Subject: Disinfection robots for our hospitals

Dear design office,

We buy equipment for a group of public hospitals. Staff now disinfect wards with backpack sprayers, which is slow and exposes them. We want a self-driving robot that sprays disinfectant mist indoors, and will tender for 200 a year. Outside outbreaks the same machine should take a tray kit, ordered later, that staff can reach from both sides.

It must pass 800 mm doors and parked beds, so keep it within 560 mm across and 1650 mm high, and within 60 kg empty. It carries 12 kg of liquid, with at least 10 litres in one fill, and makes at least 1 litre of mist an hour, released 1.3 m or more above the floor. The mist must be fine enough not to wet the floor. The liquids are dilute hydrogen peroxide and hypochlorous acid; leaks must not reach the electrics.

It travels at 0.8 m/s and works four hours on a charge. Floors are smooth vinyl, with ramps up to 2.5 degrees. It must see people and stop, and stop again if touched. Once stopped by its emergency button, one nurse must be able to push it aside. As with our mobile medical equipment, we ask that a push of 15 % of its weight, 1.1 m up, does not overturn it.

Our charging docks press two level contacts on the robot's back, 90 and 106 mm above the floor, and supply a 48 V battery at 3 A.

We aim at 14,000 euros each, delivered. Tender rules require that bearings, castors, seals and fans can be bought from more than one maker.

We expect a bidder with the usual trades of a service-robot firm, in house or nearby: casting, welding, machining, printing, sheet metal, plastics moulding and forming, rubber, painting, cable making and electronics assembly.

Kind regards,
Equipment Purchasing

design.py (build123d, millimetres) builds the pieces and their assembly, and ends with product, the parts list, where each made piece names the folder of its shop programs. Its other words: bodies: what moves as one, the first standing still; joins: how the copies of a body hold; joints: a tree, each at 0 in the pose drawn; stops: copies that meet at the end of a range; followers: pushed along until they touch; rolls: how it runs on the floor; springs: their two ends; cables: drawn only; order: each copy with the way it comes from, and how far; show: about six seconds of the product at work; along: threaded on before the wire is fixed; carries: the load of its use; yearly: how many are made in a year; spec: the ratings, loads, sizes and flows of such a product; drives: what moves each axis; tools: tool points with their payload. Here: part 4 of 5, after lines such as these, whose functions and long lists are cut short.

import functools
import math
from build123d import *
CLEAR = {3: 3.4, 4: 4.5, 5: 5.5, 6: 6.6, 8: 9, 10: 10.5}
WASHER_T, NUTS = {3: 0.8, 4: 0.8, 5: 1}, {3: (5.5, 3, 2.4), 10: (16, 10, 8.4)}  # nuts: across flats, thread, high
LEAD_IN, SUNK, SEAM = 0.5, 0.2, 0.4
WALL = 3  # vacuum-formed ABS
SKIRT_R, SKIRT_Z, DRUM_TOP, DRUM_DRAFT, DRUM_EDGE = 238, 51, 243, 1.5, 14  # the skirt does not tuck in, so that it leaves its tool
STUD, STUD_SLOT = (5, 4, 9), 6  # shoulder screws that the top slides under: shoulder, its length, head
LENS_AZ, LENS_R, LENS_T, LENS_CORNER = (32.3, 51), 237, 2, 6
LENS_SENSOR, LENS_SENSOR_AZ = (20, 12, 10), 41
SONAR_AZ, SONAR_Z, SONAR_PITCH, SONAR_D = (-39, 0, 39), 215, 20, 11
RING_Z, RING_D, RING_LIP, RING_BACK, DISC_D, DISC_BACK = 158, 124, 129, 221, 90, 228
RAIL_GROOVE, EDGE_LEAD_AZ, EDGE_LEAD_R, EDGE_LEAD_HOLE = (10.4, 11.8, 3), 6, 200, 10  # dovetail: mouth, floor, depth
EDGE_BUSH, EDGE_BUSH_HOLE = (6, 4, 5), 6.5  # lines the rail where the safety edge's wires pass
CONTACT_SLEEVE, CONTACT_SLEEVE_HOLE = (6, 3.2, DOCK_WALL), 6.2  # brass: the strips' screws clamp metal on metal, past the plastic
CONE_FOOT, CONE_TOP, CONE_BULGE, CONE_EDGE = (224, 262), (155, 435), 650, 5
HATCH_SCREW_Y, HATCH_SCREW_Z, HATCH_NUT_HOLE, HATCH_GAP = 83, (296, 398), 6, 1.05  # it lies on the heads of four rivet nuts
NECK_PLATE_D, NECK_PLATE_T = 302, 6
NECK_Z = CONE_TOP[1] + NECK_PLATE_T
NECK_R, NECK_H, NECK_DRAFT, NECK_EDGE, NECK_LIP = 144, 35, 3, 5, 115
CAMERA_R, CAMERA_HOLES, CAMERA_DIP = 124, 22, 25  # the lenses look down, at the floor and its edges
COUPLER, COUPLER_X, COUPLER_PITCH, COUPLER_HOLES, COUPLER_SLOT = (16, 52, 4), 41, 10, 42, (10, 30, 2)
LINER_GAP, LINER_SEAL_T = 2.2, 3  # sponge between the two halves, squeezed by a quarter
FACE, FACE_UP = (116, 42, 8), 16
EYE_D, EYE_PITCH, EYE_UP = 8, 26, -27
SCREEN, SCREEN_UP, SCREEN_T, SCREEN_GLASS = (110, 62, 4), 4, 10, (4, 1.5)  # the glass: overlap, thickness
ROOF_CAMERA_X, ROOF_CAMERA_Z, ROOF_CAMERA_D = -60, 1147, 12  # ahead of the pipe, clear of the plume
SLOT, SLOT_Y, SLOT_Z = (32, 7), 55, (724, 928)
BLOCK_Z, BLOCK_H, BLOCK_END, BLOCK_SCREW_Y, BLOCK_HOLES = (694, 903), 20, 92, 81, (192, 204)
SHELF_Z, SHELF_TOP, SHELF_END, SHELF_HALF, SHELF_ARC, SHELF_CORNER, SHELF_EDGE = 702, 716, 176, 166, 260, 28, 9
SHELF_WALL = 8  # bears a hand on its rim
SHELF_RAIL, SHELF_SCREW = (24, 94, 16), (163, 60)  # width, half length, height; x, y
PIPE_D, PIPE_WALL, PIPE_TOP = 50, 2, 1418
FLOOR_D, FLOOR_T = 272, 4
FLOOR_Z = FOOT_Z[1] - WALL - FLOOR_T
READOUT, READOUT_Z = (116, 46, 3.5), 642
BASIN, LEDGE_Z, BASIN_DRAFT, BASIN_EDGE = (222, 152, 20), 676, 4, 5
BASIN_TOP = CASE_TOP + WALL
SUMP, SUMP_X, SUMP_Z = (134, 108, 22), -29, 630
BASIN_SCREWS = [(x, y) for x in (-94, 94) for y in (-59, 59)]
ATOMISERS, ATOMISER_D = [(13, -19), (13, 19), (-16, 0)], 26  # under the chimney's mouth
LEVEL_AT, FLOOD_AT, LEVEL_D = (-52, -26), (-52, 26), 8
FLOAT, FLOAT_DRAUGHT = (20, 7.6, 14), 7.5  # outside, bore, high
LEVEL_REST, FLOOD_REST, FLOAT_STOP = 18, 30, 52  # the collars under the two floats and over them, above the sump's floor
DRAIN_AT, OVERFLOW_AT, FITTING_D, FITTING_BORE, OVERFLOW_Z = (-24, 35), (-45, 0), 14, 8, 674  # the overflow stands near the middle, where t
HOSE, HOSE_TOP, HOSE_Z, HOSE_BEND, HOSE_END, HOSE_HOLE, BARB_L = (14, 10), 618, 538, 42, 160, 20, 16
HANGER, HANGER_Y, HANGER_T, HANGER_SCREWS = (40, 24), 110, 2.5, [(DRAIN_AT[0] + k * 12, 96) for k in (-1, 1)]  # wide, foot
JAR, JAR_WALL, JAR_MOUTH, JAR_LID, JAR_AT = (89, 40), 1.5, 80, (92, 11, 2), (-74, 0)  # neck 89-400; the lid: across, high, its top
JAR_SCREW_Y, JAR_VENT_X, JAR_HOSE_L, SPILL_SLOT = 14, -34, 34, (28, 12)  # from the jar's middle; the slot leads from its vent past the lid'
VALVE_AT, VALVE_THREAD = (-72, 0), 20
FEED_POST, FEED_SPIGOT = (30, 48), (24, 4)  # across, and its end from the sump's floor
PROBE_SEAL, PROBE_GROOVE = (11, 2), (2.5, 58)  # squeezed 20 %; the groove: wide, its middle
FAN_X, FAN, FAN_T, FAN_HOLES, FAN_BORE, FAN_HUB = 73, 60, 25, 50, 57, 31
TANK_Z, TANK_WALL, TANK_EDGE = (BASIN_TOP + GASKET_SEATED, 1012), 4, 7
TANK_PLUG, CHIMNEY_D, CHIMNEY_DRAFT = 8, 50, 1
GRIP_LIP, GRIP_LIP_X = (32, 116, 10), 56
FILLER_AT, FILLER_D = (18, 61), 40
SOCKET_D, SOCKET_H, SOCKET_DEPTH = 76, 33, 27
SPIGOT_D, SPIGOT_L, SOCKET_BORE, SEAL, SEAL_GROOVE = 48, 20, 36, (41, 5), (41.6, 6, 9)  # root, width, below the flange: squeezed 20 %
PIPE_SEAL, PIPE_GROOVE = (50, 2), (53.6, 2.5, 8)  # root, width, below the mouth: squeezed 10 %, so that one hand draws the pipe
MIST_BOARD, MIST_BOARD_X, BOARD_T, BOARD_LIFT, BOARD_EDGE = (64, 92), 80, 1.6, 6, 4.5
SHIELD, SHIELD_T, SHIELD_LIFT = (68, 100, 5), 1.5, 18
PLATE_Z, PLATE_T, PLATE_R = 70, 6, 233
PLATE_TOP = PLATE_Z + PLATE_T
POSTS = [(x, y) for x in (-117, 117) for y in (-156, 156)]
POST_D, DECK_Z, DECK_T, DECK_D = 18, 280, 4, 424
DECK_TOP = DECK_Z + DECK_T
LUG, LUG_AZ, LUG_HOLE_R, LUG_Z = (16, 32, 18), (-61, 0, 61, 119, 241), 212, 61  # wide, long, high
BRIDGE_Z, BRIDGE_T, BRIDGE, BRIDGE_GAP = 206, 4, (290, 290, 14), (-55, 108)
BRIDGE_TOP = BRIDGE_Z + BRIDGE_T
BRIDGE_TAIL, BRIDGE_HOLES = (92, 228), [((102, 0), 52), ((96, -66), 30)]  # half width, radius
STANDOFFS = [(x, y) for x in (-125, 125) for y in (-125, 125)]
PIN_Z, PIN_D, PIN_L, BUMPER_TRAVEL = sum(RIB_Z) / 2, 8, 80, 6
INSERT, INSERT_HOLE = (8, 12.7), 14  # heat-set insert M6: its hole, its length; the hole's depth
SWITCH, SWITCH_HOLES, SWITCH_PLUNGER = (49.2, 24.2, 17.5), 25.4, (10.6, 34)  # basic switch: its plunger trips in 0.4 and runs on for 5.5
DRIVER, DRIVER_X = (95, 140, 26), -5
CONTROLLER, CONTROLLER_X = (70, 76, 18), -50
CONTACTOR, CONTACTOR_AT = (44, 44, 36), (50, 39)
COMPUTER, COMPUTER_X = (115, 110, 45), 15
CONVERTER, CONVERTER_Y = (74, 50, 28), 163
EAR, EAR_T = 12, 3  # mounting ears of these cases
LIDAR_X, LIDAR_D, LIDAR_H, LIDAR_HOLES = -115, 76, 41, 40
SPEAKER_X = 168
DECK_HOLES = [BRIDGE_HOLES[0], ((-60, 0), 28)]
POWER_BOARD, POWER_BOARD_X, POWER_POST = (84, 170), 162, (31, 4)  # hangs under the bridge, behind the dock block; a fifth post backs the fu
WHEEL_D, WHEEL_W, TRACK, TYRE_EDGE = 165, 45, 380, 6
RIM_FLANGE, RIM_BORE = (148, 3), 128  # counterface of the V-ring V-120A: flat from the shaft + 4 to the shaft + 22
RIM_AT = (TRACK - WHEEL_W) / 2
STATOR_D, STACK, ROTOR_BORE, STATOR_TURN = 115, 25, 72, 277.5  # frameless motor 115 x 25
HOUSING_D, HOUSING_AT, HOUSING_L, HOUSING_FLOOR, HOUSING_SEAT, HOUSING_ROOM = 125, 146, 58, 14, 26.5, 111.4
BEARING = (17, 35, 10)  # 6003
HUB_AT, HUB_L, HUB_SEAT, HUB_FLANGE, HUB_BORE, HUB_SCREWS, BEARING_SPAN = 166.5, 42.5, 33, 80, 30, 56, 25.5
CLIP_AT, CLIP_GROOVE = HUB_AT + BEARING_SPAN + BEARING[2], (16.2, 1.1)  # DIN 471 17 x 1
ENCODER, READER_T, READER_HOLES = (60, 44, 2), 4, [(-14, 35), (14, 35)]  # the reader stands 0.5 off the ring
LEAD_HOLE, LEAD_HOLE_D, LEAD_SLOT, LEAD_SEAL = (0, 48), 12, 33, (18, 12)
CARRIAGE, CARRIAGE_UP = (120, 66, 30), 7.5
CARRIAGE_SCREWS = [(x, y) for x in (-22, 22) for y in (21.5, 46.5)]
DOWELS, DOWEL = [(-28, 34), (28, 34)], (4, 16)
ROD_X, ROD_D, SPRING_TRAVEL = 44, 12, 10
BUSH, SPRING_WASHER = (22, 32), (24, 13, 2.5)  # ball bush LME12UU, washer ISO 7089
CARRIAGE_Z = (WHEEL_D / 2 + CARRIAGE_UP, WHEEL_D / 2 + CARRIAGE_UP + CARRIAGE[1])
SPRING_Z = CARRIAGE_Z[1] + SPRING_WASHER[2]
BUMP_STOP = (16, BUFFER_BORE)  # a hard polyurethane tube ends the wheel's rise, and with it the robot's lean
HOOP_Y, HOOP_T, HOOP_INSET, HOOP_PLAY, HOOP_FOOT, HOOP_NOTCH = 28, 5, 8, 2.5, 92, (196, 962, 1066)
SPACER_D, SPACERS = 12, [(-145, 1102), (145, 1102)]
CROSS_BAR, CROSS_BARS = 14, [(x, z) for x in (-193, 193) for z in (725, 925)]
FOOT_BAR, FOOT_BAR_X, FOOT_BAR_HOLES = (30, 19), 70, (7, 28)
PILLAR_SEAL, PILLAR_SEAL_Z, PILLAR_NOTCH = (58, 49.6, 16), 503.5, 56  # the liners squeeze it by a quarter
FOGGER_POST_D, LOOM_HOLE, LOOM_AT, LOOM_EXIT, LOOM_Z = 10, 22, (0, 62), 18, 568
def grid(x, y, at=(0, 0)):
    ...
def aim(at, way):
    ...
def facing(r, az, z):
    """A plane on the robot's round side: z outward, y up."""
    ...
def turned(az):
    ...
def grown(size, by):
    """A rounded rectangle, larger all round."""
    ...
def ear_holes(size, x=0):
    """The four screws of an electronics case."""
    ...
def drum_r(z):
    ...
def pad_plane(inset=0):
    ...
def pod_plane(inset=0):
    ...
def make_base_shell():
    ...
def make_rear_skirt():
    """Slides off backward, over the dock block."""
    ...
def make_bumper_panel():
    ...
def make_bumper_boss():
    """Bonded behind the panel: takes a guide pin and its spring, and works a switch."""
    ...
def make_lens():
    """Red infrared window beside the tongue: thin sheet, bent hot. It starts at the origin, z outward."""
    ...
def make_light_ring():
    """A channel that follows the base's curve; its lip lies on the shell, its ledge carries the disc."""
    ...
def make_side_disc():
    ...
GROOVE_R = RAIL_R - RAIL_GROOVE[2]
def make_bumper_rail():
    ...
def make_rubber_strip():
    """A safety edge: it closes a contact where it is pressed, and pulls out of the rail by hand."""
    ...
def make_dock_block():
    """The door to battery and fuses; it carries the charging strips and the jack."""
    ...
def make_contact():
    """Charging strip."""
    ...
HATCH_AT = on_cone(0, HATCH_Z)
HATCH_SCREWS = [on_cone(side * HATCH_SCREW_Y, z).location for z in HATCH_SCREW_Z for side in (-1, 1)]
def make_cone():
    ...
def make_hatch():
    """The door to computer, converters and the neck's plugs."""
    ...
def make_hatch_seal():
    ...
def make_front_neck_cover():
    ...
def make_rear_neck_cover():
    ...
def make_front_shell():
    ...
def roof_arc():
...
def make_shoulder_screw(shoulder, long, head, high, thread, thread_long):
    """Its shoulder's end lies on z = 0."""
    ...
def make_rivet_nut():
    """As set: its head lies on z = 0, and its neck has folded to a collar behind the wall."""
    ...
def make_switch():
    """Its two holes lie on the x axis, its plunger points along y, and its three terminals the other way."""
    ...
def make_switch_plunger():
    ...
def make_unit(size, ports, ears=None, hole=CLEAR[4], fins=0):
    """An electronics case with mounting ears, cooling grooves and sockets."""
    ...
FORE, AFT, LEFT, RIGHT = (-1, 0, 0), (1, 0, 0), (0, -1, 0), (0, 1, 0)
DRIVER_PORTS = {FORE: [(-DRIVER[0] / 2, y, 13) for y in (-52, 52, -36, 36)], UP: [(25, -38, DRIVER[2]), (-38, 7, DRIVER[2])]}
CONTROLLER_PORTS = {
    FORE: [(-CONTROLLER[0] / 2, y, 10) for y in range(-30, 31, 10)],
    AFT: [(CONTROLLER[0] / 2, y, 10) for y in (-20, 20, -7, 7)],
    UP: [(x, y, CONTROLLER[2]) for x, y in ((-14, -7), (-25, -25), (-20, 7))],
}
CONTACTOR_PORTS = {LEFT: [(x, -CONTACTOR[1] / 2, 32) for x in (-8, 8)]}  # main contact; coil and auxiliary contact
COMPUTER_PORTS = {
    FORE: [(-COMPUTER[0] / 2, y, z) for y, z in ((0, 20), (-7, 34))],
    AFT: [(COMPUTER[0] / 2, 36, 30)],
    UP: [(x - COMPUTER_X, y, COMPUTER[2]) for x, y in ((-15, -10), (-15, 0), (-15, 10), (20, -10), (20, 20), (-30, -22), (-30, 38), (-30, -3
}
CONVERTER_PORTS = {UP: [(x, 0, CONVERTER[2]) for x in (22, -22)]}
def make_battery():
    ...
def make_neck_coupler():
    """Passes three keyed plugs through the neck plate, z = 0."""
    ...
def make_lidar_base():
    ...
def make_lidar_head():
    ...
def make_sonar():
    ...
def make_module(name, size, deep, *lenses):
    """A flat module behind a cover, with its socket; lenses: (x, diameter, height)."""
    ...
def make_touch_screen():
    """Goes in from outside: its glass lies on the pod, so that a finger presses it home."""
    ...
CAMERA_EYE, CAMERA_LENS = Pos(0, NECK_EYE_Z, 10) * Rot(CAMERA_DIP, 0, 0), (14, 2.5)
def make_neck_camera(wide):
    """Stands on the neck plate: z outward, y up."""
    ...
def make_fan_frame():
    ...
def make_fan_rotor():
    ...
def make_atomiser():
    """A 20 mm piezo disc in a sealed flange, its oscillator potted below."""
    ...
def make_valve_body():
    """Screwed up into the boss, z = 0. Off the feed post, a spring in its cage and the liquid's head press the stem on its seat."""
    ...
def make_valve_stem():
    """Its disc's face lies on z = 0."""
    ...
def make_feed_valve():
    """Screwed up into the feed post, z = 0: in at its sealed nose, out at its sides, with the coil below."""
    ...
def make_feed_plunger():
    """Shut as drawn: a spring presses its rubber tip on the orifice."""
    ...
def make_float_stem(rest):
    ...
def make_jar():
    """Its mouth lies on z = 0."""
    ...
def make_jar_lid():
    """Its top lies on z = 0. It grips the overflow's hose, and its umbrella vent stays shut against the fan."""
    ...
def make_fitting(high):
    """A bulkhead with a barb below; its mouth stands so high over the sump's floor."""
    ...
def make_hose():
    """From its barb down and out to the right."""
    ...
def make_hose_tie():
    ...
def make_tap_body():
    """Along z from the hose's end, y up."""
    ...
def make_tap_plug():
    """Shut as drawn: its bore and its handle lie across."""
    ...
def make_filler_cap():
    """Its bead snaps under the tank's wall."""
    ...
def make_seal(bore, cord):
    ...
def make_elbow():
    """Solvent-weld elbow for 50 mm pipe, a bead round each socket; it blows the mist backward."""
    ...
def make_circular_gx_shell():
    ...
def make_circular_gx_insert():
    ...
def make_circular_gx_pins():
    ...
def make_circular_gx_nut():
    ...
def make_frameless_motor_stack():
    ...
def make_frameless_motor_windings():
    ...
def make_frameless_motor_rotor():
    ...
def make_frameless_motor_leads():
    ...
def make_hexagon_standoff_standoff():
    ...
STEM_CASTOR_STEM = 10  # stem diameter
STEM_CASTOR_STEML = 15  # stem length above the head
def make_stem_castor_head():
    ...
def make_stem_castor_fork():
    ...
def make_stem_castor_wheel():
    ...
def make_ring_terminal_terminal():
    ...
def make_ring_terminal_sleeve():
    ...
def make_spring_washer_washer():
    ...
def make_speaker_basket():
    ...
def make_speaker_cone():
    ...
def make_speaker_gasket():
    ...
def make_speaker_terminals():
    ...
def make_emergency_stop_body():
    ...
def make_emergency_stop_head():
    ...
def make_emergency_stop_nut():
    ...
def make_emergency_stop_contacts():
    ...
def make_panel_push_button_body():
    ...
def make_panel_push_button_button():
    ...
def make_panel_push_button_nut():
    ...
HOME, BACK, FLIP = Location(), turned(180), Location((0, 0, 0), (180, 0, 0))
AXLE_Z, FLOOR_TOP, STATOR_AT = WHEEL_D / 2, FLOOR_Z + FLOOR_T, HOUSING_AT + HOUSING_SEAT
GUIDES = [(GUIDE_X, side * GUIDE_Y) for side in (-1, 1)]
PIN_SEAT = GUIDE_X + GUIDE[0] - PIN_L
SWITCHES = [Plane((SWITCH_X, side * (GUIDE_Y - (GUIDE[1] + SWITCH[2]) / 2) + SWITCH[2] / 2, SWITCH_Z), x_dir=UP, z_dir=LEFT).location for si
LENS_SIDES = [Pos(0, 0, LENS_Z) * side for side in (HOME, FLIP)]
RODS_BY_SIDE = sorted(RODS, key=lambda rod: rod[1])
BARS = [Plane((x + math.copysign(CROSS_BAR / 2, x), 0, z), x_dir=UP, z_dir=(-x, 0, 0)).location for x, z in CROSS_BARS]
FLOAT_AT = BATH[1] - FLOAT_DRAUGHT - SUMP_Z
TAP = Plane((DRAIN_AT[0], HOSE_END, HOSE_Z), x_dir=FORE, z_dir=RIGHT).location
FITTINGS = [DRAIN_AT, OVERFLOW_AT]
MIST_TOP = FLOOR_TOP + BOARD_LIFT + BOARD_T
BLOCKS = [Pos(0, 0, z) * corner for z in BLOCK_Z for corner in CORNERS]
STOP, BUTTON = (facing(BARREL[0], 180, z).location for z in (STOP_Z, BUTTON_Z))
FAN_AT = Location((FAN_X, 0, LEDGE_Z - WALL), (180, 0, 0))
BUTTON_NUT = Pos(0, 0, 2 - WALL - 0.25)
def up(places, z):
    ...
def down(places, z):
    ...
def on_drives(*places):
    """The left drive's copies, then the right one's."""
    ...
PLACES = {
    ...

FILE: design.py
    "Stator": (motors := on_drives(Pos(0, 0, STATOR_AT + STACK) * turned(STATOR_TURN) * FLIP)),
    "Windings": motors,
    "Hall board": motors,
    "Rotor": motors,
    "Rotor hub": on_drives(Pos(0, 0, HUB_AT)),
    "Encoder ring": on_drives(Pos(0, 0, HUB_AT - ENCODER[2])),
    "Bearing inner ring": (bearings := on_drives(Pos(0, 0, HUB_AT), Pos(0, 0, HUB_AT + BEARING_SPAN))),
    "Bearing outer ring": bearings,
    "Circlip": on_drives(Pos(0, 0, CLIP_AT)),
    "Rim": on_drives(Pos(0, 0, RIM_AT)),
    "Tyre": on_drives(Pos(0, 0, RIM_AT)),
    "Rim screw": on_drives(*[Pos(0, 0, RIM_AT + WHEEL_W) * at for at in PolarLocations(HUB_SCREWS / 2, 6)]),
    "Motor seal": on_drives(Pos(0, 0, RIM_AT - RIM_FLANGE[1])),

    "Dowel": on_drives(*up(DOWELS, HOUSING_AT - DOWEL[1] / 2)),
    "Carriage": on_drives(Pos(0, 0, HOUSING_AT)),
    "Carriage screw": on_drives(*down(CARRIAGE_SCREWS, HOUSING_AT - CARRIAGE[2])),
    "Lead seal": on_drives(*up([LEAD_HOLE], HOUSING_AT - CARRIAGE[2])),
    "Bush": [at for rod in RODS_BY_SIDE for at in up([rod], CARRIAGE_Z[1]) + down([rod], CARRIAGE_Z[0])],
    "Guide rod": up(RODS_BY_SIDE, PLATE_TOP),
    "Buffer": up(RODS_BY_SIDE, PLATE_TOP),
    "Spring washer": up(RODS_BY_SIDE, CARRIAGE_Z[1]),
    "Bump stop": up(RODS_BY_SIDE, SPRING_Z + SPRING_TRAVEL),
    "Wheel spring": up(RODS_BY_SIDE, SPRING_Z),
    "Rod screw": down(RODS_BY_SIDE, PLATE_Z),
    "Bridge": [Pos(0, 0, BRIDGE_Z)],
    "Cable grommet": up([BRIDGE_HOLES[1][0]], BRIDGE_TOP),
    "Bridge screw": up(RODS_BY_SIDE, BRIDGE_TOP),
    "Servo driver": [Pos(DRIVER_X, 0, BRIDGE_TOP)],
    "Driver screw": up(ear_holes(DRIVER, DRIVER_X), BRIDGE_TOP + EAR_T),
    "Power board": down([(POWER_BOARD_X, 0)], BRIDGE_Z - BOARD_LIFT),
    "Board standoff": down(POWER_HOLES, BRIDGE_Z) + up(MIST_HOLES, FLOOR_TOP),
    "Board screw": down(POWER_HOLES, BRIDGE_Z - BOARD_LIFT - BOARD_T) + up(MIST_HOLES, MIST_TOP + SHIELD_LIFT + SHIELD_T),
    "Shell standoff": up(STANDOFFS, BRIDGE_TOP),
    "Standoff screw": down(STANDOFFS, BRIDGE_Z),
    # Base covers and bumper
    "Shell stud": up(STANDOFFS, DRUM_TOP - WALL),
    "Base shell": [HOME],
    "Rear skirt": [HOME],
    "Skirt screw": [facing(drum_r(LUG_Z - 4), az, LUG_Z).location for az in LUG_AZ[3:]],
    "Sonar": [facing(drum_r(SONAR_Z), az, SONAR_Z).location for az in SONAR_AZ],
    "Red lens": [side * facing(LENS_R, LENS_AZ[0], 0).location for side in LENS_SIDES],
    "Infrared sensor": [side * facing(LENS_R - LENS_T, LENS_SENSOR_AZ, 0).location for side in LENS_SIDES],
    "Light ring": [HOME, BACK],
    "Side disc": [HOME, BACK],
    "LED ring": [facing(RING_BACK, az, RING_Z).location for az in (90, 270)],
    "Bumper rail": [HOME],
    "Rail screw": [facing(GROOVE_R - SUNK, az, LUG_Z).location for az in LUG_AZ[:3]],
    "Edge bush": [facing(GROOVE_R - SUNK - EDGE_BUSH[2], EDGE_LEAD_AZ, LUG_Z).location],
    "Rubber strip": [HOME],
    "Bumper guide": up(GUIDES, PLATE_TOP),
    "Guide screw": down(GUIDE_SCREWS, PLATE_Z + SUNK),
    "Bumper switch": SWITCHES,
    "Switch plunger": SWITCHES,
    "Switch screw": [Pos(*guide, PLATE_TOP) * at * Pos(0, 0, SWITCH[2]) for guide, side in zip(GUIDES, (1, -1)) for at in switch_screws(side)],
    "Bumper panel": [HOME],
    "Bumper boss": [Pos(0, 0, PIN_Z) * side for side in (HOME, FLIP)],
    "Boss insert": (pins := [aim((PIN_SEAT, y, PIN_Z), AFT) for _, y in GUIDES]),
    "Bumper spring": pins,
    "Guide pin": pins,
    # Deck, cone and neck
    "Deck": [Pos(0, 0, DECK_Z)],
    "Power grommet": [Pos(*DECK_HOLES[0][0], z) for z in (BRIDGE_TOP, DECK_TOP)],
    "Signal grommet": up([DECK_HOLES[1][0]], DECK_TOP),
    "Deck screw": up(POSTS, DECK_TOP),
    "Upper post": up(UPPER_POSTS, DECK_TOP),
    "Upper post screw": down(UPPER_POSTS, DECK_Z),
    "Lidar base": [Pos(LIDAR_X, 0, DECK_Z)],
    "Lidar head": [Pos(LIDAR_X, 0, DECK_Z)],
    "Lidar screw": up(LIDAR_SCREWS, DECK_TOP),
    "Computer": [Pos(COMPUTER_X, 0, DECK_TOP)],
    "Fogger converter": [Pos(0, -CONVERTER_Y, DECK_TOP)],
    "Logic converter": [Pos(0, CONVERTER_Y, DECK_TOP)],
    "Case screw": up(DECK_THREADS[0][1], DECK_TOP + EAR_T),
    "Speaker": (speaker := down([(SPEAKER_X, 0)], DECK_TOP)),
    "Speaker cone": speaker,
    "Speaker gasket": speaker,
    "Speaker terminals": speaker,
    "Cone": [HOME],
    "Cone screw": down(CONE_SCREWS, CONE_TOP[1] - WALL),
    "Hatch nut": HATCH_SCREWS,
    "Hatch": [HATCH_AT.location],
    "Hatch seal": [HATCH_AT.location],
    "Hatch screw": [at * Pos(0, 0, HATCH_GAP + WALL) for at in HATCH_SCREWS],
    "Neck plate": [Pos(0, 0, CONE_TOP[1])],
    "Neck grommet": [Pos(0, 0, NECK_Z)],
    "Neck plate screw": up(UPPER_POSTS, NECK_Z),
    "Neck coupler": [Pos(end * COUPLER_X, 0, NECK_Z) for end in (-1, 1)],
    "Coupler screw": up(COUPLER_SCREWS, NECK_Z + COUPLER[2]),
    "Front camera": [facing(CAMERA_R, 0, NECK_Z).location],
    "Side camera": (cameras := [facing(CAMERA_R, az, NECK_Z).location for az in CAMERA_AZ[1:]]),
    "Side camera lamp": [camera * CAMERA_EYE * Pos(0, 0, CAMERA_LENS[1]) for camera in cameras],
    "Camera screw": down(CAMERA_SCREWS, CONE_TOP[1]),
    "Front neck cover": [Pos(0, 0, NECK_Z)],
    "Rear neck cover": [Pos(0, 0, NECK_Z)],
    "Neck spacer": up(NECK_SCREWS, NECK_Z),
    "Neck cover screw": up(NECK_SCREWS, NECK_Z + NECK_H),
    # Capsule
    "Hoop": [Plane.XZ.offset(y).location for y in (HOOP_Y, -HOOP_Y - HOOP_T)],
    "Hoop spacer": [aim((x, -HOOP_Y, z), (0, 1, 0)) for x, z in SPACERS],
    "Cross bar": BARS,
    "Spacer screw": [aim((x, side * (HOOP_Y + HOOP_T), z), (0, side, 0)) for side in (-1, 1) for x, z in SPACERS + CROSS_BARS],
    "Foot bar": [end * Pos(FOOT_BAR_X, 0, NECK_Z) for end in (HOME, BACK)],
    "Hoop screw": [aim((x, side * (HOOP_Y + HOOP_T), z), (0, side, 0)) for side in (-1, 1) for x, z in HOOP_SCREWS],
    "Foot bar screw": up(BAR_SCREWS, NECK_Z + FOOT_BAR[1]),
    "Shell block": (blocks := sorted(BLOCKS, key=lambda block: (block * Pos(0, -1)).position.Y > 0)),
    "Block screw": [block * aim((-x, -HOOP_Y, 0), (0, 1, 0)) for block in blocks for x in BLOCK_HOLES],
    "Front shell": [HOME],
    "Rear shell": [BACK],
    "Lap strip": [Pos(0, 0, roof_arc()[1]) * turned(az) * Rot(0, lap_arc()[1], 0) * Pos(0, 0, lap_arc()[0]) for az in (-90, 90)],
    "Shell boss": BARS,
    "Boss screw": [bar * Pos(0, 0, CROSS_BAR) for bar in BARS],
    "Face window": [pad_plane(WALL).location * Pos(0, FACE_UP)],
    "Face display": [pad_plane(WALL).location * Pos(0, FACE_UP)],
    "Depth camera": [pad_plane(WALL).location * Pos(0, EYE_UP)],
    "Touch screen": [BACK * pod_plane().location * Pos(0, SCREEN_UP)],
    "Roof camera": [Pos(ROOF_CAMERA_X, 0, ROOF_CAMERA_Z)],
    "Stop button body": [STOP],
    "Stop button head": [STOP],
    "Stop button nut": [STOP * BUTTON_NUT],
    "Stop button contacts": [STOP],
    "Power button body": [BUTTON],
    "Power button cap": [BUTTON],
    "Power button nut": [BUTTON * BUTTON_NUT],
    "Liner": [HOME, BACK],
    "Bay seal": [HOME, BACK],
    "Liner seal": [end * Plane.XZ.offset(LINER_GAP / 2 - LINER_SEAL_T).location for end in (HOME, BACK)],
    "Slot plug": [on_liner(end, side, SLOT_Y, z).location for side in (-1, 1) for end in (-1, 1) for z in SLOT_Z],
    "Liner screw": [liner_screw(end, side, BLOCK_Z[1]) for end in (-1, 1) for side in (-1, 1)],
    "Shelf rail": [HOME, BACK],
    "Shelf rail screw": [liner_screw(end, side, BLOCK_Z[0], SHELF_RAIL[0]) for end in (-1, 1) for side in (-1, 1)],
    "Shelf": [HOME],
    "Shelf screw": up(grid(2 * SHELF_SCREW[0], 2 * SHELF_SCREW[1]), SHELF_Z + SHELF_WALL),
    # Fogger
    "Pillar": [Pos(0, 0, NECK_Z)],
    "Pillar screw": down(PILLAR_SCREWS, CONE_TOP[1]),
    "Pillar seal": [Pos(0, 0, PILLAR_SEAL_Z)],
    "Floor plate": [Pos(0, 0, FLOOR_Z)],
    "Floor screw": up(PILLAR_SCREWS, FLOOR_TOP),
    "Loom grommet": up([LOOM_AT], FLOOR_TOP),
    "Hose hanger": [Pos(0, 0, FLOOR_Z)],
    "Hanger screw": down(HANGER_SCREWS, FLOOR_Z - HANGER_T),
    "Catch jar lid": up([JAR_AT], FLOOR_Z),
    "Jar screw": up(JAR_SCREWS, FLOOR_TOP),
    "Catch jar": up([JAR_AT], FLOOR_Z - JAR_LID[2]),
    "Fogger post": up(BASIN_SCREWS, FLOOR_TOP),
    "Fogger post screw": down(BASIN_SCREWS, FLOOR_Z),
    "Mist board": [Pos(MIST_BOARD_X, 0, FLOOR_TOP + BOARD_LIFT)],
    "Shield standoff": up(MIST_HOLES, MIST_TOP),
    "Board shield": [Pos(MIST_BOARD_X, 0, MIST_TOP + SHIELD_LIFT)],
    "Foot cover": [HOME],
    "Fogger case": [HOME],
    "Readout window": [readout_plane(WALL).location],
    "Readout": [readout_plane(WALL).location],
    "Basin": [HOME],
    "Feed post": up([VALVE_AT], SUMP_Z),
    "Feed seal": up([VALVE_AT], SUMP_Z + PROBE_GROOVE[1]),
    "Feed valve": (feed := up([VALVE_AT], SUMP_Z - FEED_SPIGOT[1])),
    "Feed valve plunger": feed,
    "Basin washer": (washers := up(BASIN_SCREWS, LEDGE_Z)),
    "Basin screw": [washer * Pos(0, 0, WASHER_T[4]) for washer in washers],
    "Fan collar": [Pos(FAN_X, 0, LEDGE_Z)],
    "Atomiser": up(ATOMISERS, SUMP_Z),
    "Atomiser nut": down(ATOMISERS, SUMP_Z - WALL),
    "Level switch stem": up([LEVEL_AT], SUMP_Z),
    "Level switch float": up([LEVEL_AT], SUMP_Z + FLOAT_AT),
    "Level switch nut": down([LEVEL_AT], SUMP_Z - WALL),
    "Flood switch stem": up([FLOOD_AT], SUMP_Z),
    "Flood switch float": up([FLOOD_AT], SUMP_Z + FLOOD_REST),
    "Flood switch nut": down([FLOOD_AT], SUMP_Z - WALL),
    "Drain": up([DRAIN_AT], SUMP_Z),
    "Drain nut": down([DRAIN_AT], SUMP_Z - WALL),
    "Overflow": up([OVERFLOW_AT], SUMP_Z),
    "Overflow nut": down([OVERFLOW_AT], SUMP_Z - WALL),
    "Hose": up([DRAIN_AT], HOSE_TOP),
    "Overflow hose": up([OVERFLOW_AT], HOSE_TOP - JAR_HOSE_L),
    "Hose tie": [at * turned(-90) for at in up(FITTINGS, HOSE_TOP - BARB_L / 2)] + [TAP * Pos(0, 0, -BARB_L / 2)],
    "Drain tap body": [TAP],
    "Drain tap plug": [TAP],
    "Fan frame": [FAN_AT],
    "Fan rotor": [FAN_AT],
    "Fan washer": (washers := up(grid(FAN_HOLES, FAN_HOLES, (FAN_X, 0)), LEDGE_Z)),
    "Fan screw": [washer * Pos(0, 0, WASHER_T[5]) for washer in washers],
    "Gasket": [Pos(0, 0, BASIN_TOP)],
    "Tank": [HOME],
    "Valve boss": up([VALVE_AT], TANK_Z[0] - TANK_PLUG),
    "Tank valve body": up([VALVE_AT], VALVE_Z),
    "Tank valve stem": up([VALVE_AT], SUMP_Z + PROBE_TIP),
    "Grip lip": [Pos(end * GRIP_LIP_X, 0, TANK_Z[1]) for end in (-1, 1)],
    "Filler cap": up([FILLER_AT], TANK_Z[1]),
    "Pipe socket": [Pos(0, 0, TANK_Z[1])],
    "Socket seal": [Pos(0, 0, TANK_Z[1] - SEAL_GROOVE[2] - SEAL_GROOVE[1] / 2)],
    "Pipe seal": [Pos(0, 0, TANK_Z[1] + SOCKET_H - PIPE_GROOVE[2] - PIPE_GROOVE[1] / 2)],
    "Pipe": [Pos(0, 0, PIPE_FOOT)],
    "Elbow": [Pos(0, 0, PIPE_TOP)],
}

GROMMETS = {  # hole, panel
    "Plate grommet": (EDGE_LEAD_HOLE, PLATE_T),
    "Cable grommet": (BRIDGE_HOLES[1][1], BRIDGE_T),
    "Power grommet": (DECK_HOLES[0][1], DECK_T),
    "Signal grommet": (DECK_HOLES[1][1], DECK_T),
    "Neck grommet": (LOOM_HOLE, NECK_PLATE_T),
    "Loom grommet": (LOOM_HOLE, FLOOR_T),
}

SCREWS = {
    "Lug screw": "ISO10642 M5x16",
    "Post screw": "ISO4762 M6x16",
    "Guard screw": "ISO4762 M5x8",
    "Contactor screw": "ISO4762 M4x6",
    "Controller screw": "ISO4762 M3x6",
    "Dock screw": "ISO7380 M4x12",
    "Strip screw": "ISO10642 M3x16",
    "Axle screw": "ISO7380 M8x16",
    "Reader screw": "ISO7380 M3x10",
    "Rim screw": "ISO7380 M5x12",
    "Carriage screw": "ISO4762 M5x40",
    "Rod screw": "ISO4762 M6x16",
    "Bridge screw": "ISO4762 M6x16",
    "Driver screw": "ISO4762 M4x8",
    "Board screw": "ISO4762 M3x6",
    "Standoff screw": "ISO4762 M4x12",
    "Skirt screw": "ISO7380 M4x12",
    "Rail screw": "ISO10642 M4x16",
    "Guide screw": "ISO10642 M5x16",
    "Switch screw": "ISO4762 M4x25",
    "Deck screw": "ISO4762 M6x16",
    "Upper post screw": "ISO4762 M6x16",
    "Lidar screw": "ISO4762 M3x10",
    "Case screw": "ISO4762 M4x8",
    "Cone screw": "ISO7380 M4x8",
    "Hatch screw": "ISO7380 M4x16",
    "Neck plate screw": "ISO4762 M6x16",
    "Coupler screw": "ISO4762 M3x10",
    "Camera screw": "ISO4762 M3x12",
    "Neck cover screw": "ISO7380 M4x40",
    "Spacer screw": "ISO4762 M5x16",
    "Hoop screw": "ISO4762 M6x16",
    "Foot bar screw": "ISO4762 M6x25",
    "Block screw": "TAPPING 3.5x16",
    "Boss screw": "TAPPING 3.5x25",
    "Liner screw": "TAPPING 3.5x16",
    "Shelf rail screw": "TAPPING 3.5x38",
    "Shelf screw": "TAPPING 3.5x19",
    "Pillar screw": "ISO4762 M5x16",
    "Floor screw": "ISO4762 M5x16",
    "Hanger screw": "ISO4762 M4x6",
    "Jar screw": "ISO7380 M4x10",
    "Fogger post screw": "ISO4762 M4x12",
    "Basin screw": "ISO7380 M4x12",
    "Fan screw": "TAPPING 4.8x13",
}


def placed(name, piece=None):
    piece = piece or make_screw(SCREWS[name])
    return [place * piece for place in PLACES[name]]


if __name__ == "__main__":
    assembly = Compound(children=[
        *placed("Bottom plate", make_bottom_plate()),  # Bottom plate
        *placed("Plate grommet", make_grommet(*GROMMETS["Plate grommet"])),  # Plate grommet
        *placed("Castor head", make_stem_castor_head()),  # Castor head
        *placed("Castor fork", make_stem_castor_fork()),  # Castor fork
        *placed("Castor wheel", make_stem_castor_wheel()),  # Castor wheel
        *placed("Castor nut", make_nut(*NUTS[10])),  # Castor nut
        *placed("Lug", make_lug()),  # Lug
        *placed("Lug screw"),  # Lug screw
        *placed("Post", make_post()),  # Post
        *placed("Post screw"),  # Post screw
        *placed("Battery", make_battery()),  # Battery
        *placed("Battery pad", make_battery_pad()),  # Battery pad
        *placed("Battery keeper", make_battery_keeper()),  # Battery keeper
        *placed("Thumb screw", make_thumb_screw()),  # Thumb screw
        *placed("Battery guard", make_battery_guard()),  # Battery guard
        *placed("Lead clamp", make_lead_clamp()),  # Lead clamp
        *placed("Guard screw"),  # Guard screw
        *placed("Controller", make_unit(CONTROLLER, CONTROLLER_PORTS, hole=CLEAR[3])),  # Controller
        *placed("Controller screw"),  # Controller screw
        *placed("Contactor", make_unit(CONTACTOR, CONTACTOR_PORTS, CONTACTOR_EARS)),  # Contactor
        *placed("Contactor screw"),  # Contactor screw
        *placed("Dock block", make_dock_block()),  # Dock block
        *placed("Dock screw"),  # Dock screw
        *placed("Charging strip", make_contact()),  # Charging strip
        *placed("Strip screw"),  # Strip screw
        *placed("Strip sleeve", make_tube(*CONTACT_SLEEVE)),  # Strip sleeve
        *placed("Strip washer", make_tube(9, 3.2, WASHER_T[3])),  # Strip washer
        *placed("Strip nut", make_nut(*NUTS[3])),  # Strip nut
        *placed("Ring terminal", make_ring_terminal_terminal()),  # Ring terminal
        *placed("Terminal sleeve", make_ring_terminal_sleeve()),  # Terminal sleeve
        *placed("Terminal lock washer", make_spring_washer_washer()),  # Terminal lock washer
        *placed("Terminal nut", make_nut(*NUTS[3])),  # Terminal nut
        *placed("Charging jack", make_circular_gx_shell()),  # Charging jack
        *placed("Jack insert", make_circular_gx_insert()),  # Jack insert
        *placed("Jack pins", make_circular_gx_pins()),  # Jack pins
        *placed("Jack nut", make_circular_gx_nut()),  # Jack nut
        *placed("Stator housing", make_stator_housing()),  # Stator housing
        *placed("Axle", make_axle()),  # Axle
        *placed("Axle screw"),  # Axle screw
        *placed("Encoder reader", make_encoder_reader()),  # Encoder reader
        *placed("Reader screw"),  # Reader screw
        *placed("Stator", make_frameless_motor_stack()),  # Stator
        *placed("Windings", make_frameless_motor_windings()),  # Windings
        *placed("Hall board", make_frameless_motor_leads()),  # Hall board
        *placed("Rotor", make_frameless_motor_rotor()),  # Rotor
        *placed("Rotor hub", make_rotor_hub()),  # Rotor hub
        *placed("Encoder ring", make_tube(*ENCODER)),  # Encoder ring
        *placed("Bearing inner ring", make_tube(22.8, BEARING[0], BEARING[2])),  # Bearing inner ring
        *placed("Bearing outer ring", make_tube(BEARING[1], 23.2, BEARING[2])),  # Bearing outer ring
        *placed("Circlip", make_circlip()),  # Circlip
        *placed("Rim", make_rim()),  # Rim
        *placed("Tyre", make_tyre()),  # Tyre
        *placed("Rim screw"),  # Rim screw
        *placed("Motor seal", make_motor_seal()),  # Motor seal
        *placed("Dowel", make_dowel(*DOWEL)),  # Dowel
        *placed("Carriage", make_carriage()),  # Carriage
        *placed("Carriage screw"),  # Carriage screw
        *placed("Lead seal", make_lead_seal()),  # Lead seal
        *placed("Bush", make_ball_bush()),  # Bush
        *placed("Guide rod", make_guide_rod()),  # Guide rod
        *placed("Buffer", make_buffer()),  # Buffer
        *placed("Spring washer", make_tube(*SPRING_WASHER)),  # Spring washer
        *placed("Bump stop", make_tube(*BUMP_STOP, BRIDGE_Z - SPRING_Z - SPRING_TRAVEL)),  # Bump stop
        *placed("Wheel spring", make_wheel_spring()),  # Wheel spring
        *placed("Rod screw"),  # Rod screw
        *placed("Bridge", make_bridge()),  # Bridge
        *placed("Cable grommet", make_grommet(*GROMMETS["Cable grommet"])),  # Cable grommet
        *placed("Bridge screw"),  # Bridge screw
        *placed("Servo driver", make_unit(DRIVER, DRIVER_PORTS, fins=3)),  # Servo driver
        *placed("Driver screw"),  # Driver screw
        *placed("Power board", make_power_board()),  # Power board
        *placed("Board standoff", make_board_standoff()),  # Board standoff
        *placed("Board screw"),  # Board screw
        *placed("Shell standoff", make_hexagon_standoff_standoff()),  # Shell standoff
        *placed("Standoff screw"),  # Standoff screw
        *placed("Shell stud", make_shoulder_screw(*STUD, 4, 4, 8)),  # Shell stud
        *placed("Base shell", make_base_shell()),  # Base shell
        *placed("Rear skirt", make_rear_skirt()),  # Rear skirt
        *placed("Skirt screw"),  # Skirt screw
        *placed("Sonar", make_sonar()),  # Sonar
        *placed("Red lens", make_lens()),  # Red lens
        *placed("Infrared sensor", make_infrared_sensor()),  # Infrared sensor
        *placed("Light ring", make_light_ring()),  # Light ring
        *placed("Side disc", make_side_disc()),  # Side disc
        *placed("LED ring", make_round((123, -1.6, 0), bore=100)),  # LED ring
        *placed("Bumper rail", make_bumper_rail()),  # Bumper rail
        *placed("Rail screw"),  # Rail screw
        *placed("Edge bush", make_tube(*EDGE_BUSH)),  # Edge bush
        *placed("Rubber strip", make_rubber_strip()),  # Rubber strip
        *placed("Bumper guide", make_bumper_guide()),  # Bumper guide
        *placed("Guide screw"),  # Guide screw
        *placed("Bumper switch", make_switch()),  # Bumper switch
        *placed("Switch plunger", make_switch_plunger()),  # Switch plunger
        *placed("Switch screw"),  # Switch screw
        *placed("Bumper panel", make_bumper_panel()),  # Bumper panel
        *placed("Bumper boss", make_bumper_boss()),  # Bumper boss
        *placed("Boss insert", make_round((INSERT[0], -INSERT[1], 0), bore=6)),  # Boss insert
        *placed("Bumper spring", make_bumper_spring()),  # Bumper spring
        *placed("Guide pin", make_shoulder_screw(PIN_D, PIN_L, 13, 5.5, 6, 11)),  # Guide pin
        *placed("Deck", make_deck()),  # Deck
        *placed("Power grommet", make_grommet(*GROMMETS["Power grommet"])),  # Power grommet
        *placed("Signal grommet", make_grommet(*GROMMETS["Signal grommet"])),  # Signal grommet
        *placed("Deck screw"),  # Deck screw
        *placed("Upper post", make_upper_post()),  # Upper post
        *placed("Upper post screw"),  # Upper post screw
        *placed("Lidar base", make_lidar_base()),  # Lidar base
        *placed("Lidar head", make_lidar_head()),  # Lidar head
        *placed("Lidar screw"),  # Lidar screw
        *placed("Computer", make_unit(COMPUTER, COMPUTER_PORTS)),  # Computer
        *placed("Fogger converter", converter := make_unit(CONVERTER, CONVERTER_PORTS, [(x, 0) for x, _ in CONVERTER_SCREWS[:2]], fins=1)),  # Fogger converter
        *placed("Logic converter", converter),  # Logic converter
        *placed("Case screw"),  # Case screw
        *placed("Speaker", make_speaker_basket()),  # Speaker
        *placed("Speaker cone", make_speaker_cone()),  # Speaker cone
        *placed("Speaker gasket", make_speaker_gasket()),  # Speaker gasket
        *placed("Speaker terminals", make_speaker_terminals()),  # Speaker terminals
        *placed("Cone", make_cone()),  # Cone
        *placed("Cone screw"),  # Cone screw
        *placed("Hatch nut", make_rivet_nut()),  # Hatch nut
        *placed("Hatch", make_hatch()),  # Hatch
        *placed("Hatch seal", make_hatch_seal()),  # Hatch seal
        *placed("Hatch screw"),  # Hatch screw
        *placed("Neck plate", make_neck_plate()),  # Neck plate
        *placed("Neck grommet", make_grommet(*GROMMETS["Neck grommet"])),  # Neck grommet
        *placed("Neck plate screw"),  # Neck plate screw
        *placed("Neck coupler", make_neck_coupler()),  # Neck coupler
        *placed("Coupler screw"),  # Coupler screw
        *placed("Front camera", make_neck_camera(32)),  # Front camera
        *placed("Side camera", make_neck_camera(44)),  # Side camera
        *placed("Side camera lamp", make_round((10, 0, 1.5))),  # Side camera lamp
        *placed("Camera screw"),  # Camera screw
        *placed("Front neck cover", make_front_neck_cover()),  # Front neck cover
        *placed("Rear neck cover", make_rear_neck_cover()),  # Rear neck cover
        *placed("Neck spacer", make_tube(8, 4.3, NECK_H - WALL)),  # Neck spacer
        *placed("Neck cover screw"),  # Neck cover screw
        *placed("Hoop", make_hoop()),  # Hoop
        *placed("Hoop spacer", make_hoop_spacer()),  # Hoop spacer
        *placed("Cross bar", make_cross_bar()),  # Cross bar
        *placed("Spacer screw"),  # Spacer screw
        *placed("Foot bar", make_foot_bar()),  # Foot bar
        *placed("Hoop screw"),  # Hoop screw
        *placed("Foot bar screw"),  # Foot bar screw

        *placed("Shell block", make_shell_block()),  # Shell block
        *placed("Block screw"),  # Block screw
        *placed("Front shell", make_front_shell()),  # Front shell
        *placed("Rear shell", make_rear_shell()),  # Rear shell
        *placed("Lap strip", make_lap_strip()),  # Lap strip
        *placed("Shell boss", make_shell_boss()),  # Shell boss
        *placed("Boss screw"),  # Boss screw
        *placed("Face window", make_face_window()),  # Face window
        *placed("Face display", make_module("Face display", grown(FACE, 2.5), 6)),  # Face display
        *placed("Depth camera", make_module("Depth camera", (76, 16, 4), 11, *[(k * EYE_PITCH, EYE_D - 0.4, 2) for k in (-1, 0, 1)])),  # Depth camera
        *placed("Touch screen", make_touch_screen()),  # Touch screen
        *placed("Roof camera", make_module("Roof camera", (18, 18, 2), 8, (0, ROOF_CAMERA_D, 5.5))),  # Roof camera
        *placed("Stop button body", make_emergency_stop_body()),  # Stop button body
        *placed("Stop button head", make_emergency_stop_head()),  # Stop button head
        *placed("Stop button nut", make_emergency_stop_nut()),  # Stop button nut
        *placed("Stop button contacts", make_emergency_stop_contacts()),  # Stop button contacts
        *placed("Power button body", make_panel_push_button_body()),  # Power button body
        *placed("Power button cap", make_panel_push_button_button()),  # Power button cap
        *placed("Power button nut", make_panel_push_button_nut()),  # Power button nut
        *placed("Liner", make_liner()),  # Liner
        *placed("Bay seal", make_bay_seal()),  # Bay seal
        *placed("Liner seal", make_liner_seal()),  # Liner seal
        *placed("Slot plug", make_slot_plug()),  # Slot plug
        *placed("Liner screw"),  # Liner screw
        *placed("Shelf rail", make_shelf_rail()),  # Shelf rail
        *placed("Shelf rail screw"),  # Shelf rail screw
        *placed("Shelf", make_shelf()),  # Shelf
        *placed("Shelf screw"),  # Shelf screw
        *placed("Pillar", make_pillar()),  # Pillar
        *placed("Pillar screw"),  # Pillar screw
        *placed("Pillar seal", make_tube(*PILLAR_SEAL)),  # Pillar seal
        *placed("Floor plate", make_floor_plate()),  # Floor plate
        *placed("Floor screw"),  # Floor screw
        *placed("Loom grommet", make_grommet(*GROMMETS["Loom grommet"])),  # Loom grommet
        *placed("Hose hanger", make_hose_hanger()),  # Hose hanger
        *placed("Hanger screw"),  # Hanger screw
        *placed("Catch jar lid", make_jar_lid()),  # Catch jar lid
        *placed("Jar screw"),  # Jar screw
        *placed("Catch jar", make_jar()),  # Catch jar
        *placed("Fogger post", make_fogger_post()),  # Fogger post
        *placed("Fogger post screw"),  # Fogger post screw
        *placed("Mist board", make_mist_board()),  # Mist board
        *placed("Shield standoff", make_board_standoff(SHIELD_LIFT)),  # Shield standoff
        *placed("Board shield", make_board_shield()),  # Board shield
        *placed("Foot cover", make_foot_cover()),  # Foot cover
        *placed("Fogger case", make_fogger_case()),  # Fogger case
        *placed("Readout window", make_readout_window()),  # Readout window
        *placed("Readout", make_module("Readout", grown(READOUT, 3), 6)),  # Readout
        *placed("Basin", make_basin()),  # Basin
        *placed("Feed post", make_feed_post()),  # Feed post
        *placed("Feed seal", make_seal(*PROBE_SEAL)),  # Feed seal
        *placed("Feed valve", make_feed_valve()),  # Feed valve
        *placed("Feed valve plunger", make_feed_plunger()),  # Feed valve plunger
        *placed("Basin washer", make_tube(9, 4.3, WASHER_T[4])),  # Basin washer
        *placed("Basin screw"),  # Basin screw
        *placed("Fan collar", make_fan_collar()),  # Fan collar
        *placed("Atomiser", make_atomiser()),  # Atomiser
        *placed("Atomiser nut", make_tube(33, ATOMISER_D, 5)),  # Atomiser nut
        *placed("Level switch stem", make_float_stem(LEVEL_REST)),  # Level switch stem
        *placed("Level switch float", make_tube(*FLOAT)),  # Level switch float
        *placed("Level switch nut", make_nut(12, LEVEL_D, 4)),  # Level switch nut
        *placed("Flood switch stem", make_float_stem(FLOOD_REST)),  # Flood switch stem
        *placed("Flood switch float", make_tube(*FLOAT)),  # Flood switch float
        *placed("Flood switch nut", make_nut(12, LEVEL_D, 4)),  # Flood switch nut
        *placed("Drain", make_fitting(1.5)),  # Drain
        *placed("Drain nut", fitting_nut := make_nut(19, FITTING_D, 5)),  # Drain nut
        *placed("Overflow", make_fitting(OVERFLOW_Z - SUMP_Z)),  # Overflow
        *placed("Overflow nut", fitting_nut),  # Overflow nut
        *placed("Hose", make_hose()),  # Hose
        *placed("Overflow hose", make_tube(*HOSE, JAR_HOSE_L)),  # Overflow hose
        *placed("Hose tie", make_hose_tie()),  # Hose tie
        *placed("Drain tap body", make_tap_body()),  # Drain tap body
        *placed("Drain tap plug", make_tap_plug()),  # Drain tap plug
        *placed("Fan frame", make_fan_frame()),  # Fan frame
        *placed("Fan rotor", make_fan_rotor()),  # Fan rotor
        *placed("Fan washer", make_tube(10, 5.3, WASHER_T[5])),  # Fan washer
        *placed("Fan screw"),  # Fan screw
        *placed("Gasket", make_gasket()),  # Gasket
        *placed("Tank", make_tank()),  # Tank
        *placed("Valve boss", make_valve_boss()),  # Valve boss
        *placed("Tank valve body", make_valve_body()),  # Tank valve body
        *placed("Tank valve stem", make_valve_stem()),  # Tank valve stem
        *placed("Grip lip", make_grip_lip()),  # Grip lip
        *placed("Filler cap", make_filler_cap()),  # Filler cap
        *placed("Pipe socket", make_pipe_socket()),  # Pipe socket
        *placed("Socket seal", make_seal(*SEAL)),  # Socket seal
        *placed("Pipe seal", make_seal(*PIPE_SEAL)),  # Pipe seal
        *placed("Pipe", make_pipe()),  # Pipe
        *placed("Elbow", make_elbow()),  # Elbow
    ])


# ================================================================ The product


def each(*names):
    return [f"{name}-{k + 1}" for name in names for k in range(len(PLACES[name]))]


def half(side, *names):
    """The first (0) or second (1) half of each piece's copies: left or right, front or rear."""
    return [copy for name in names for copies in [each(name)] for copy in copies[side * len(copies) // 2 : (side + 1) * len(copies) // 2]]


def made(name, material, finish, **more):
    return {name: {"folder": name.lower().replace(" ", "_"), "material": material, "finish": finish, **more}}


def bought(what, *parts, **more):
    """A unit's pieces: (name, material, finish, grams, threads ...)."""
    return {name: {"bought": what, "material": material, "finish": finish, "grams": grams, **({"threads": threads} if threads else {}), **more} for name, material, finish, grams, *threads in parts}


def thread(male, d, pitch, start, end):
    return {"male": male, "d": d, "pitch": pitch, "from": start, "to": end}


def axial(male, d, pitch, low, high, x=0, y=0):
    return thread(male, d, pitch, [x, y, low], [x, y, high])


WHITE, BLACK, PURPLE = "#f1f1f3 plastic", "black plastic", "#45175a paint"
WHITE_PAINT, ALUMINIUM = "#f1f1f3 paint", "aluminium 6061-T6"
CAMERA_THREADS = [thread(False, 3, 0.5, [k * CAMERA_HOLES / 2, 0, -2], [k * CAMERA_HOLES / 2, 8, -2]) for k in (-1, 1)]
FITTING_THREAD, FITTING_NUT = axial(True, FITTING_D, 1.5, 0, HOSE_TOP - SUMP_Z), axial(False, FITTING_D, 1.5, 0, 5)

PIECES = {
    **made("Base shell", "ABS", WHITE),
    **made("Rear skirt", "ABS", WHITE),
    **made("Bumper panel", "ABS", WHITE),
    **made("Cone", "ABS", PURPLE),
    **made("Hatch", "ABS", PURPLE),
    **made("Front shell", "ABS", WHITE),
    **made("Rear shell", "ABS", WHITE),
    **made("Liner", "ABS", WHITE),
    **made("Shelf", "ABS", WHITE),
    **made("Foot cover", "ABS", WHITE),
    **made("Fogger case", "ABS", WHITE),
    **made("Basin", "HDPE", WHITE),
    **made("Tank", "HDPE", WHITE),
    **made("Valve boss", "HDPE", WHITE),
    **made("Fan collar", "HDPE", WHITE),
    **made("Grip lip", "HDPE", WHITE),
    **made("Feed post", "HDPE", WHITE),
    **made("Front neck cover", "ABS", WHITE),
    **made("Rear neck cover", "ABS", WHITE),
    **made("Side disc", "ABS", WHITE),
    **made("Light ring", "PC", "#56663c plastic"),
    **made("Red lens", "acrylic", "#7d1620 plastic"),
    **made("Bumper boss", "ABS", "grey plastic"),
    **made("Dock block", "ABS", BLACK),
    **made("Slot plug", "ABS", BLACK),
    **made("Shell block", "ABS", "grey plastic"),
    **made("Shell boss", "ABS", "grey plastic"),
    **made("Lap strip", "ABS", WHITE),
    **made("Board shield", "PC", "clear"),
    **made("Shelf rail", "ABS", WHITE),
    **made("Face window", "acrylic", "#0b1248 plastic"),
    **made("Readout window", "acrylic", "#1c1618 plastic"),
    **made("Bumper rail", "aluminium 6063-T6", WHITE_PAINT),
    **made("Bottom plate", "mild steel S235", "black paint"),
    **made("Neck plate", "mild steel S235", "black paint"),
    **made("Hoop", "mild steel S235", "zinc steel"),
    **made("Battery guard", "steel DC01", "zinc steel"),
    **made("Battery keeper", "steel DC01", "zinc steel"),
    **made("Bridge", "aluminium 5052-H32", "aluminium"),
    **made("Deck", "aluminium 5052-H32", "black paint"),
    **made("Floor plate", "aluminium 5052-H32", "aluminium"),
    **made("Hose hanger", "aluminium 5052-H32", WHITE_PAINT),
    **made("Charging strip", "phosphor bronze", "nickel"),
    **made("Battery pad", "foam", "dark grey foam"),
    **made("Gasket", "foam", "light grey foam"),
    **made("Liner seal", "foam", "white foam"),
    **made("Buffer", "rubber NR", "black rubber"),
    **made("Tyre", "rubber NR", "dark grey rubber"),
    **made("Post", ALUMINIUM, "black anodised aluminium"),
    **made("Upper post", ALUMINIUM, "aluminium"),
    **made("Hoop spacer", ALUMINIUM, "aluminium"),
    **made("Cross bar", ALUMINIUM, "aluminium"),
    **made("Fogger post", ALUMINIUM, "aluminium"),
    **made("Pillar", ALUMINIUM, WHITE_PAINT),
    **made("Foot bar", ALUMINIUM, "aluminium"),
    **made("Lug", ALUMINIUM, "aluminium"),
    **made("Stator housing", ALUMINIUM, "aluminium"),
    **made("Rotor hub", ALUMINIUM, "aluminium"),
    **made("Rim", ALUMINIUM, "aluminium"),
    **made("Carriage", ALUMINIUM, "aluminium"),
    **made("Axle", "stainless steel 303", "stainless steel"),
    **made("Guide rod", "hardened shaft steel", "steel"),
    **made("Bumper guide", "acetal (POM)", BLACK),
    **made("Wheel spring", "spring steel", "zinc steel"),
    **made("Bumper spring", "stainless steel 304", "stainless steel"),
    **made("Pipe socket", "PVC", WHITE),
    **made("Pipe", "PVC", WHITE),
    **made("Power board", "FR4", "green"),
    **made("Mist board", "FR4", "green"),
    **{name: {"bought": screw} for name, screw in SCREWS.items()},
    "Basin screw": {"bought": SCREWS["Basin screw"], "material": "stainless steel 316", "finish": "stainless steel"},
    "Fan screw": {"bought": SCREWS["Fan screw"], "material": "stainless steel 316", "finish": "stainless steel"},
    **{name: {"bought": f"push-in rubber grommet for a {hole} mm hole, {panel} mm panel", "material": "rubber", "finish": "black rubber", "flexible": True} for name, (hole, panel) in GROMMETS.items()},
    "Strip nut": {"bought": "ISO4032 M3"},
    "Terminal nut": {"bought": "ISO4032 M3"},
    "Castor nut": {"bought": "ISO4032 M10"},
    "Spring washer": {"bought": "ISO7089 M12"},
    "Basin washer": {"bought": "NYLON M4"},
    "Fan washer": {"bought": "NYLON M5"},
    "Dowel": {"bought": "ISO2338 4x16"},
    "Bearing inner ring": {"bought": "BEARING 6003"},
    "Bearing outer ring": {"bought": "BEARING 6003"},
    "Socket seal": {"bought": "ORING 41x5", "material": "rubber EPDM"},
    "Pipe seal": {"bought": "ORING 50x2", "material": "rubber EPDM"},
    "Feed seal": {"bought": "ORING 11x2", "material": "rubber EPDM"},
    **bought(
        "swivel castor, stem or bolt hole 50 x 18, M10 x 15, 40 kg",
        ("Castor head", "zinc steel", "zinc steel", 37, axial(True, STEM_CASTOR_STEM, 1.5, 0, STEM_CASTOR_STEML)),
        ("Castor fork", "zinc steel", "zinc steel", 57),
        ("Castor wheel", "rubber", "grey", 32),
    ),
    **bought("round spacer M3 x 3, bore 3.2, outside 6, brass", ("Strip sleeve", "brass", "nickel", 0.5)),
    **bought("large washer ISO7093 M3, 9 x 0.8, brass", ("Strip washer", "brass", "nickel", 0.38)),
    **bought("crimp ring terminal M3, red, 0.5-1.5 mm2", ("Ring terminal", "copper, tinned", "tin", 0.42), ("Terminal sleeve", "pvc", "red plastic", 0.08)),
    **bought("spring lock washer M3, DIN 127 B, 3.1 x 6.2 x 0.8", ("Terminal lock washer", "zinc steel", "zinc steel", 0.114)),
    **bought("shoulder screw 5 x 4, M4, 12.9", ("Shell stud", "alloy steel 12.9", "blackened steel", 3.1, axial(True, 4, 0.7, -2, -8))),
    **bought("steel rivet nut M4 with a flat head, set in a 3 mm wall", ("Hatch nut", "zinc steel", "zinc steel", 1.38, axial(False, 4, 0.7, -4.2, -8.7))),
    **bought("self-adhesive EPDM sponge tape 6 x 1.5, cut to length", ("Hatch seal", "foam", "black foam", 1)),
    **bought("self-adhesive white EPDM sponge tape 8 x 5, cut to length", ("Bay seal", "foam", "#f1f1f3 foam", 10)),
    **bought(
        "frameless torque motor 115 x 25, bore 72, 4.3 N m, Hall sensors",
        ("Stator", "laminated silicon steel", "steel", 548.6),
        ("Windings", "copper, potted", "copper", 370),
        ("Rotor", "steel ring with neodymium magnets", "nickel", 367),
        ("Hall board", "copper wire in ptfe, glass-epoxy board", "green", 5.2),
    ),
    **bought("magnetic encoder ring 60 x 44 and axial reader, 4096 steps", ("Encoder ring", "steel with a ferrite track", "dark grey", 30), ("Encoder reader", "glass-epoxy board, potted", "green", 4)),
    **bought("shaft circlip DIN 471 17 x 1, groove 16.2 x 1.1", ("Circlip", "spring steel", "blackened spring steel", 0.8), flexible=True),
    **bought("linear ball bush 12 x 22 x 32, standard, sealed, 510 N moving, 784 N at rest", ("Bush", "bearing steel", "steel", 42)),
    **bought("polyurethane buffer sleeve 16 x 11.6 for a 12 mm rod, 95 Shore A, cut to length", ("Bump stop", "polyurethane rubber", "#c9a23a rubber", 4)),
    **bought("V-ring seal V-120A, for a 125 mm shaft", ("Motor seal", "rubber EPDM", "black rubber", 17)),
    **bought("split sealing insert for an 18 mm hole, cables 7 and 3.5", ("Lead seal", "rubber EPDM", "black rubber", 3)),
    **bought("knurled thumb screw M5 x 10, with collar, head 20 x 11.5", ("Thumb screw", "stainless steel 303", "stainless steel", 15.4, axial(True, 5, 0.8, 0, -10))),
    **bought("knurled heat-set insert M6 x 12.7 for an 8.0 mm hole", ("Boss insert", "brass", "brass", 2.8, axial(False, 6, 1, 0, -INSERT[1]))),
    **bought("shoulder screw 8 x 80, M6, ISO 7379, 12.9", ("Guide pin", "alloy steel 12.9", "blackened steel", 39, axial(True, 6, 1, -2.6, -11))),
    **bought("snap-action basic switch 49 x 24 x 17.5, plunger with 5.5 mm of overtravel, 15 A 250 V", ("Bumper switch", "phenolic", BLACK, 44), ("Switch plunger", "stainless steel 303", "stainless steel", 6)),
    **bought("hexagon standoff M4 x 30, female-female, 7 across flats, brass", ("Shell standoff", "brass", "brass", 9.2, axial(False, 4, 0.7, 0, 10), axial(False, 4, 0.7, 30, 20))),
    **bought("hexagon standoff M3 x 6, male-female, 5.5 across flats, stainless", ("Board standoff", "stainless steel 303", "stainless steel", 1.3, axial(True, 3, 0.5, 0, -6), axial(False, 3, 0.5, BOARD_LIFT, 1))),
    **bought("hexagon standoff M3 x 18, male-female, 5.5 across flats, stainless", ("Shield standoff", "stainless steel 303", "stainless steel", 3.7, axial(True, 3, 0.5, 0, -6), axial(False, 3, 0.5, SHIELD_LIFT, SHIELD_LIFT - 5))),
    **bought("self-adhesive cable clamp, nylon, for a 13 mm bundle, base 20 x 20", ("Lead clamp", "pa6", BLACK, 2)),
    **bought("spacer tube 6 x 4, 5 long, nylon", ("Edge bush", "pa6", BLACK, 0.1)),
    **bought("spacer tube 8 x 4.3, 32 long", ("Neck spacer", "aluminium", "black anodised aluminium", 3.1)),
    **bought("lithium-ion battery pack 48 V 15 Ah, 720 Wh, with protection board, thermistor and CAN gauge", ("Battery", "cells in an aluminium case", "#2a55a0 plastic", 5600)),
    **bought("two-axis servo driver 48 V, 20 A rated and 40 A peak an axis, CAN, enable input, shorts the windings when unpowered", ("Servo driver", "aluminium", "black anodised aluminium", 480)),
    **bought("sealed DC contactor 50 A 100 V, 48 V 3 W coil, with auxiliary contact", ("Contactor", "pa6, gas-filled contact chamber", BLACK, 130)),
    **bought("feed-through panel with three keyed 8-pin sockets on each side, 30 V 3 A, 60 V 1.5 A", ("Neck coupler", "pa6", BLACK, 12)),
    **bought("real-time controller 12 V 3 W with inertial sensor, CAN, sensor inputs and relay outputs", ("Controller", "aluminium", "dark grey", 150)),
    **bought("fanless computer 12 V 20 W with Wi-Fi", ("Computer", "aluminium", "aluminium", 750)),
    **bought("DC converter 48 V to 24 V, 120 W", ("Fogger converter", "aluminium", "aluminium", 220)),
    **bought("DC converter 48 V to 12 V, 60 W", ("Logic converter", "aluminium", "aluminium", 200)),
    **bought("spinning lidar with brushless motor, 5 V 2.5 W, 76 x 41", ("Lidar base", "abs", BLACK, 120, *[axial(False, 3, 0.5, 0, -8, x, y) for x, y in grid(LIDAR_HOLES, LIDAR_HOLES)]), ("Lidar head", "abs", BLACK, 70)),
    **bought("ultrasonic range sensor 5 V, two 11 mm transducers", ("Sonar", "aluminium cans on a board", BLACK, 8)),
    **bought("infrared distance sensor 5 V, with a light barrier between its eyes", ("Infrared sensor", "abs", BLACK, 3)),
    **bought("LED ring 123 x 100, 5 V 1 W", ("LED ring", "glass-epoxy board", "white", 9)),
    **bought("small loudspeaker 50 x 16, 8 ohm, 1 W", ("Speaker", "zinc steel", "zinc steel", 35.7), ("Speaker gasket", "grey board", "grey", 0.38), ("Speaker terminals", "epoxy board with solder pads", "green", 0.1)),
    **bought("small loudspeaker 50 x 16, 8 ohm, 1 W", ("Speaker cone", "paper or polyester film", "black", 0.5), flexible=True),
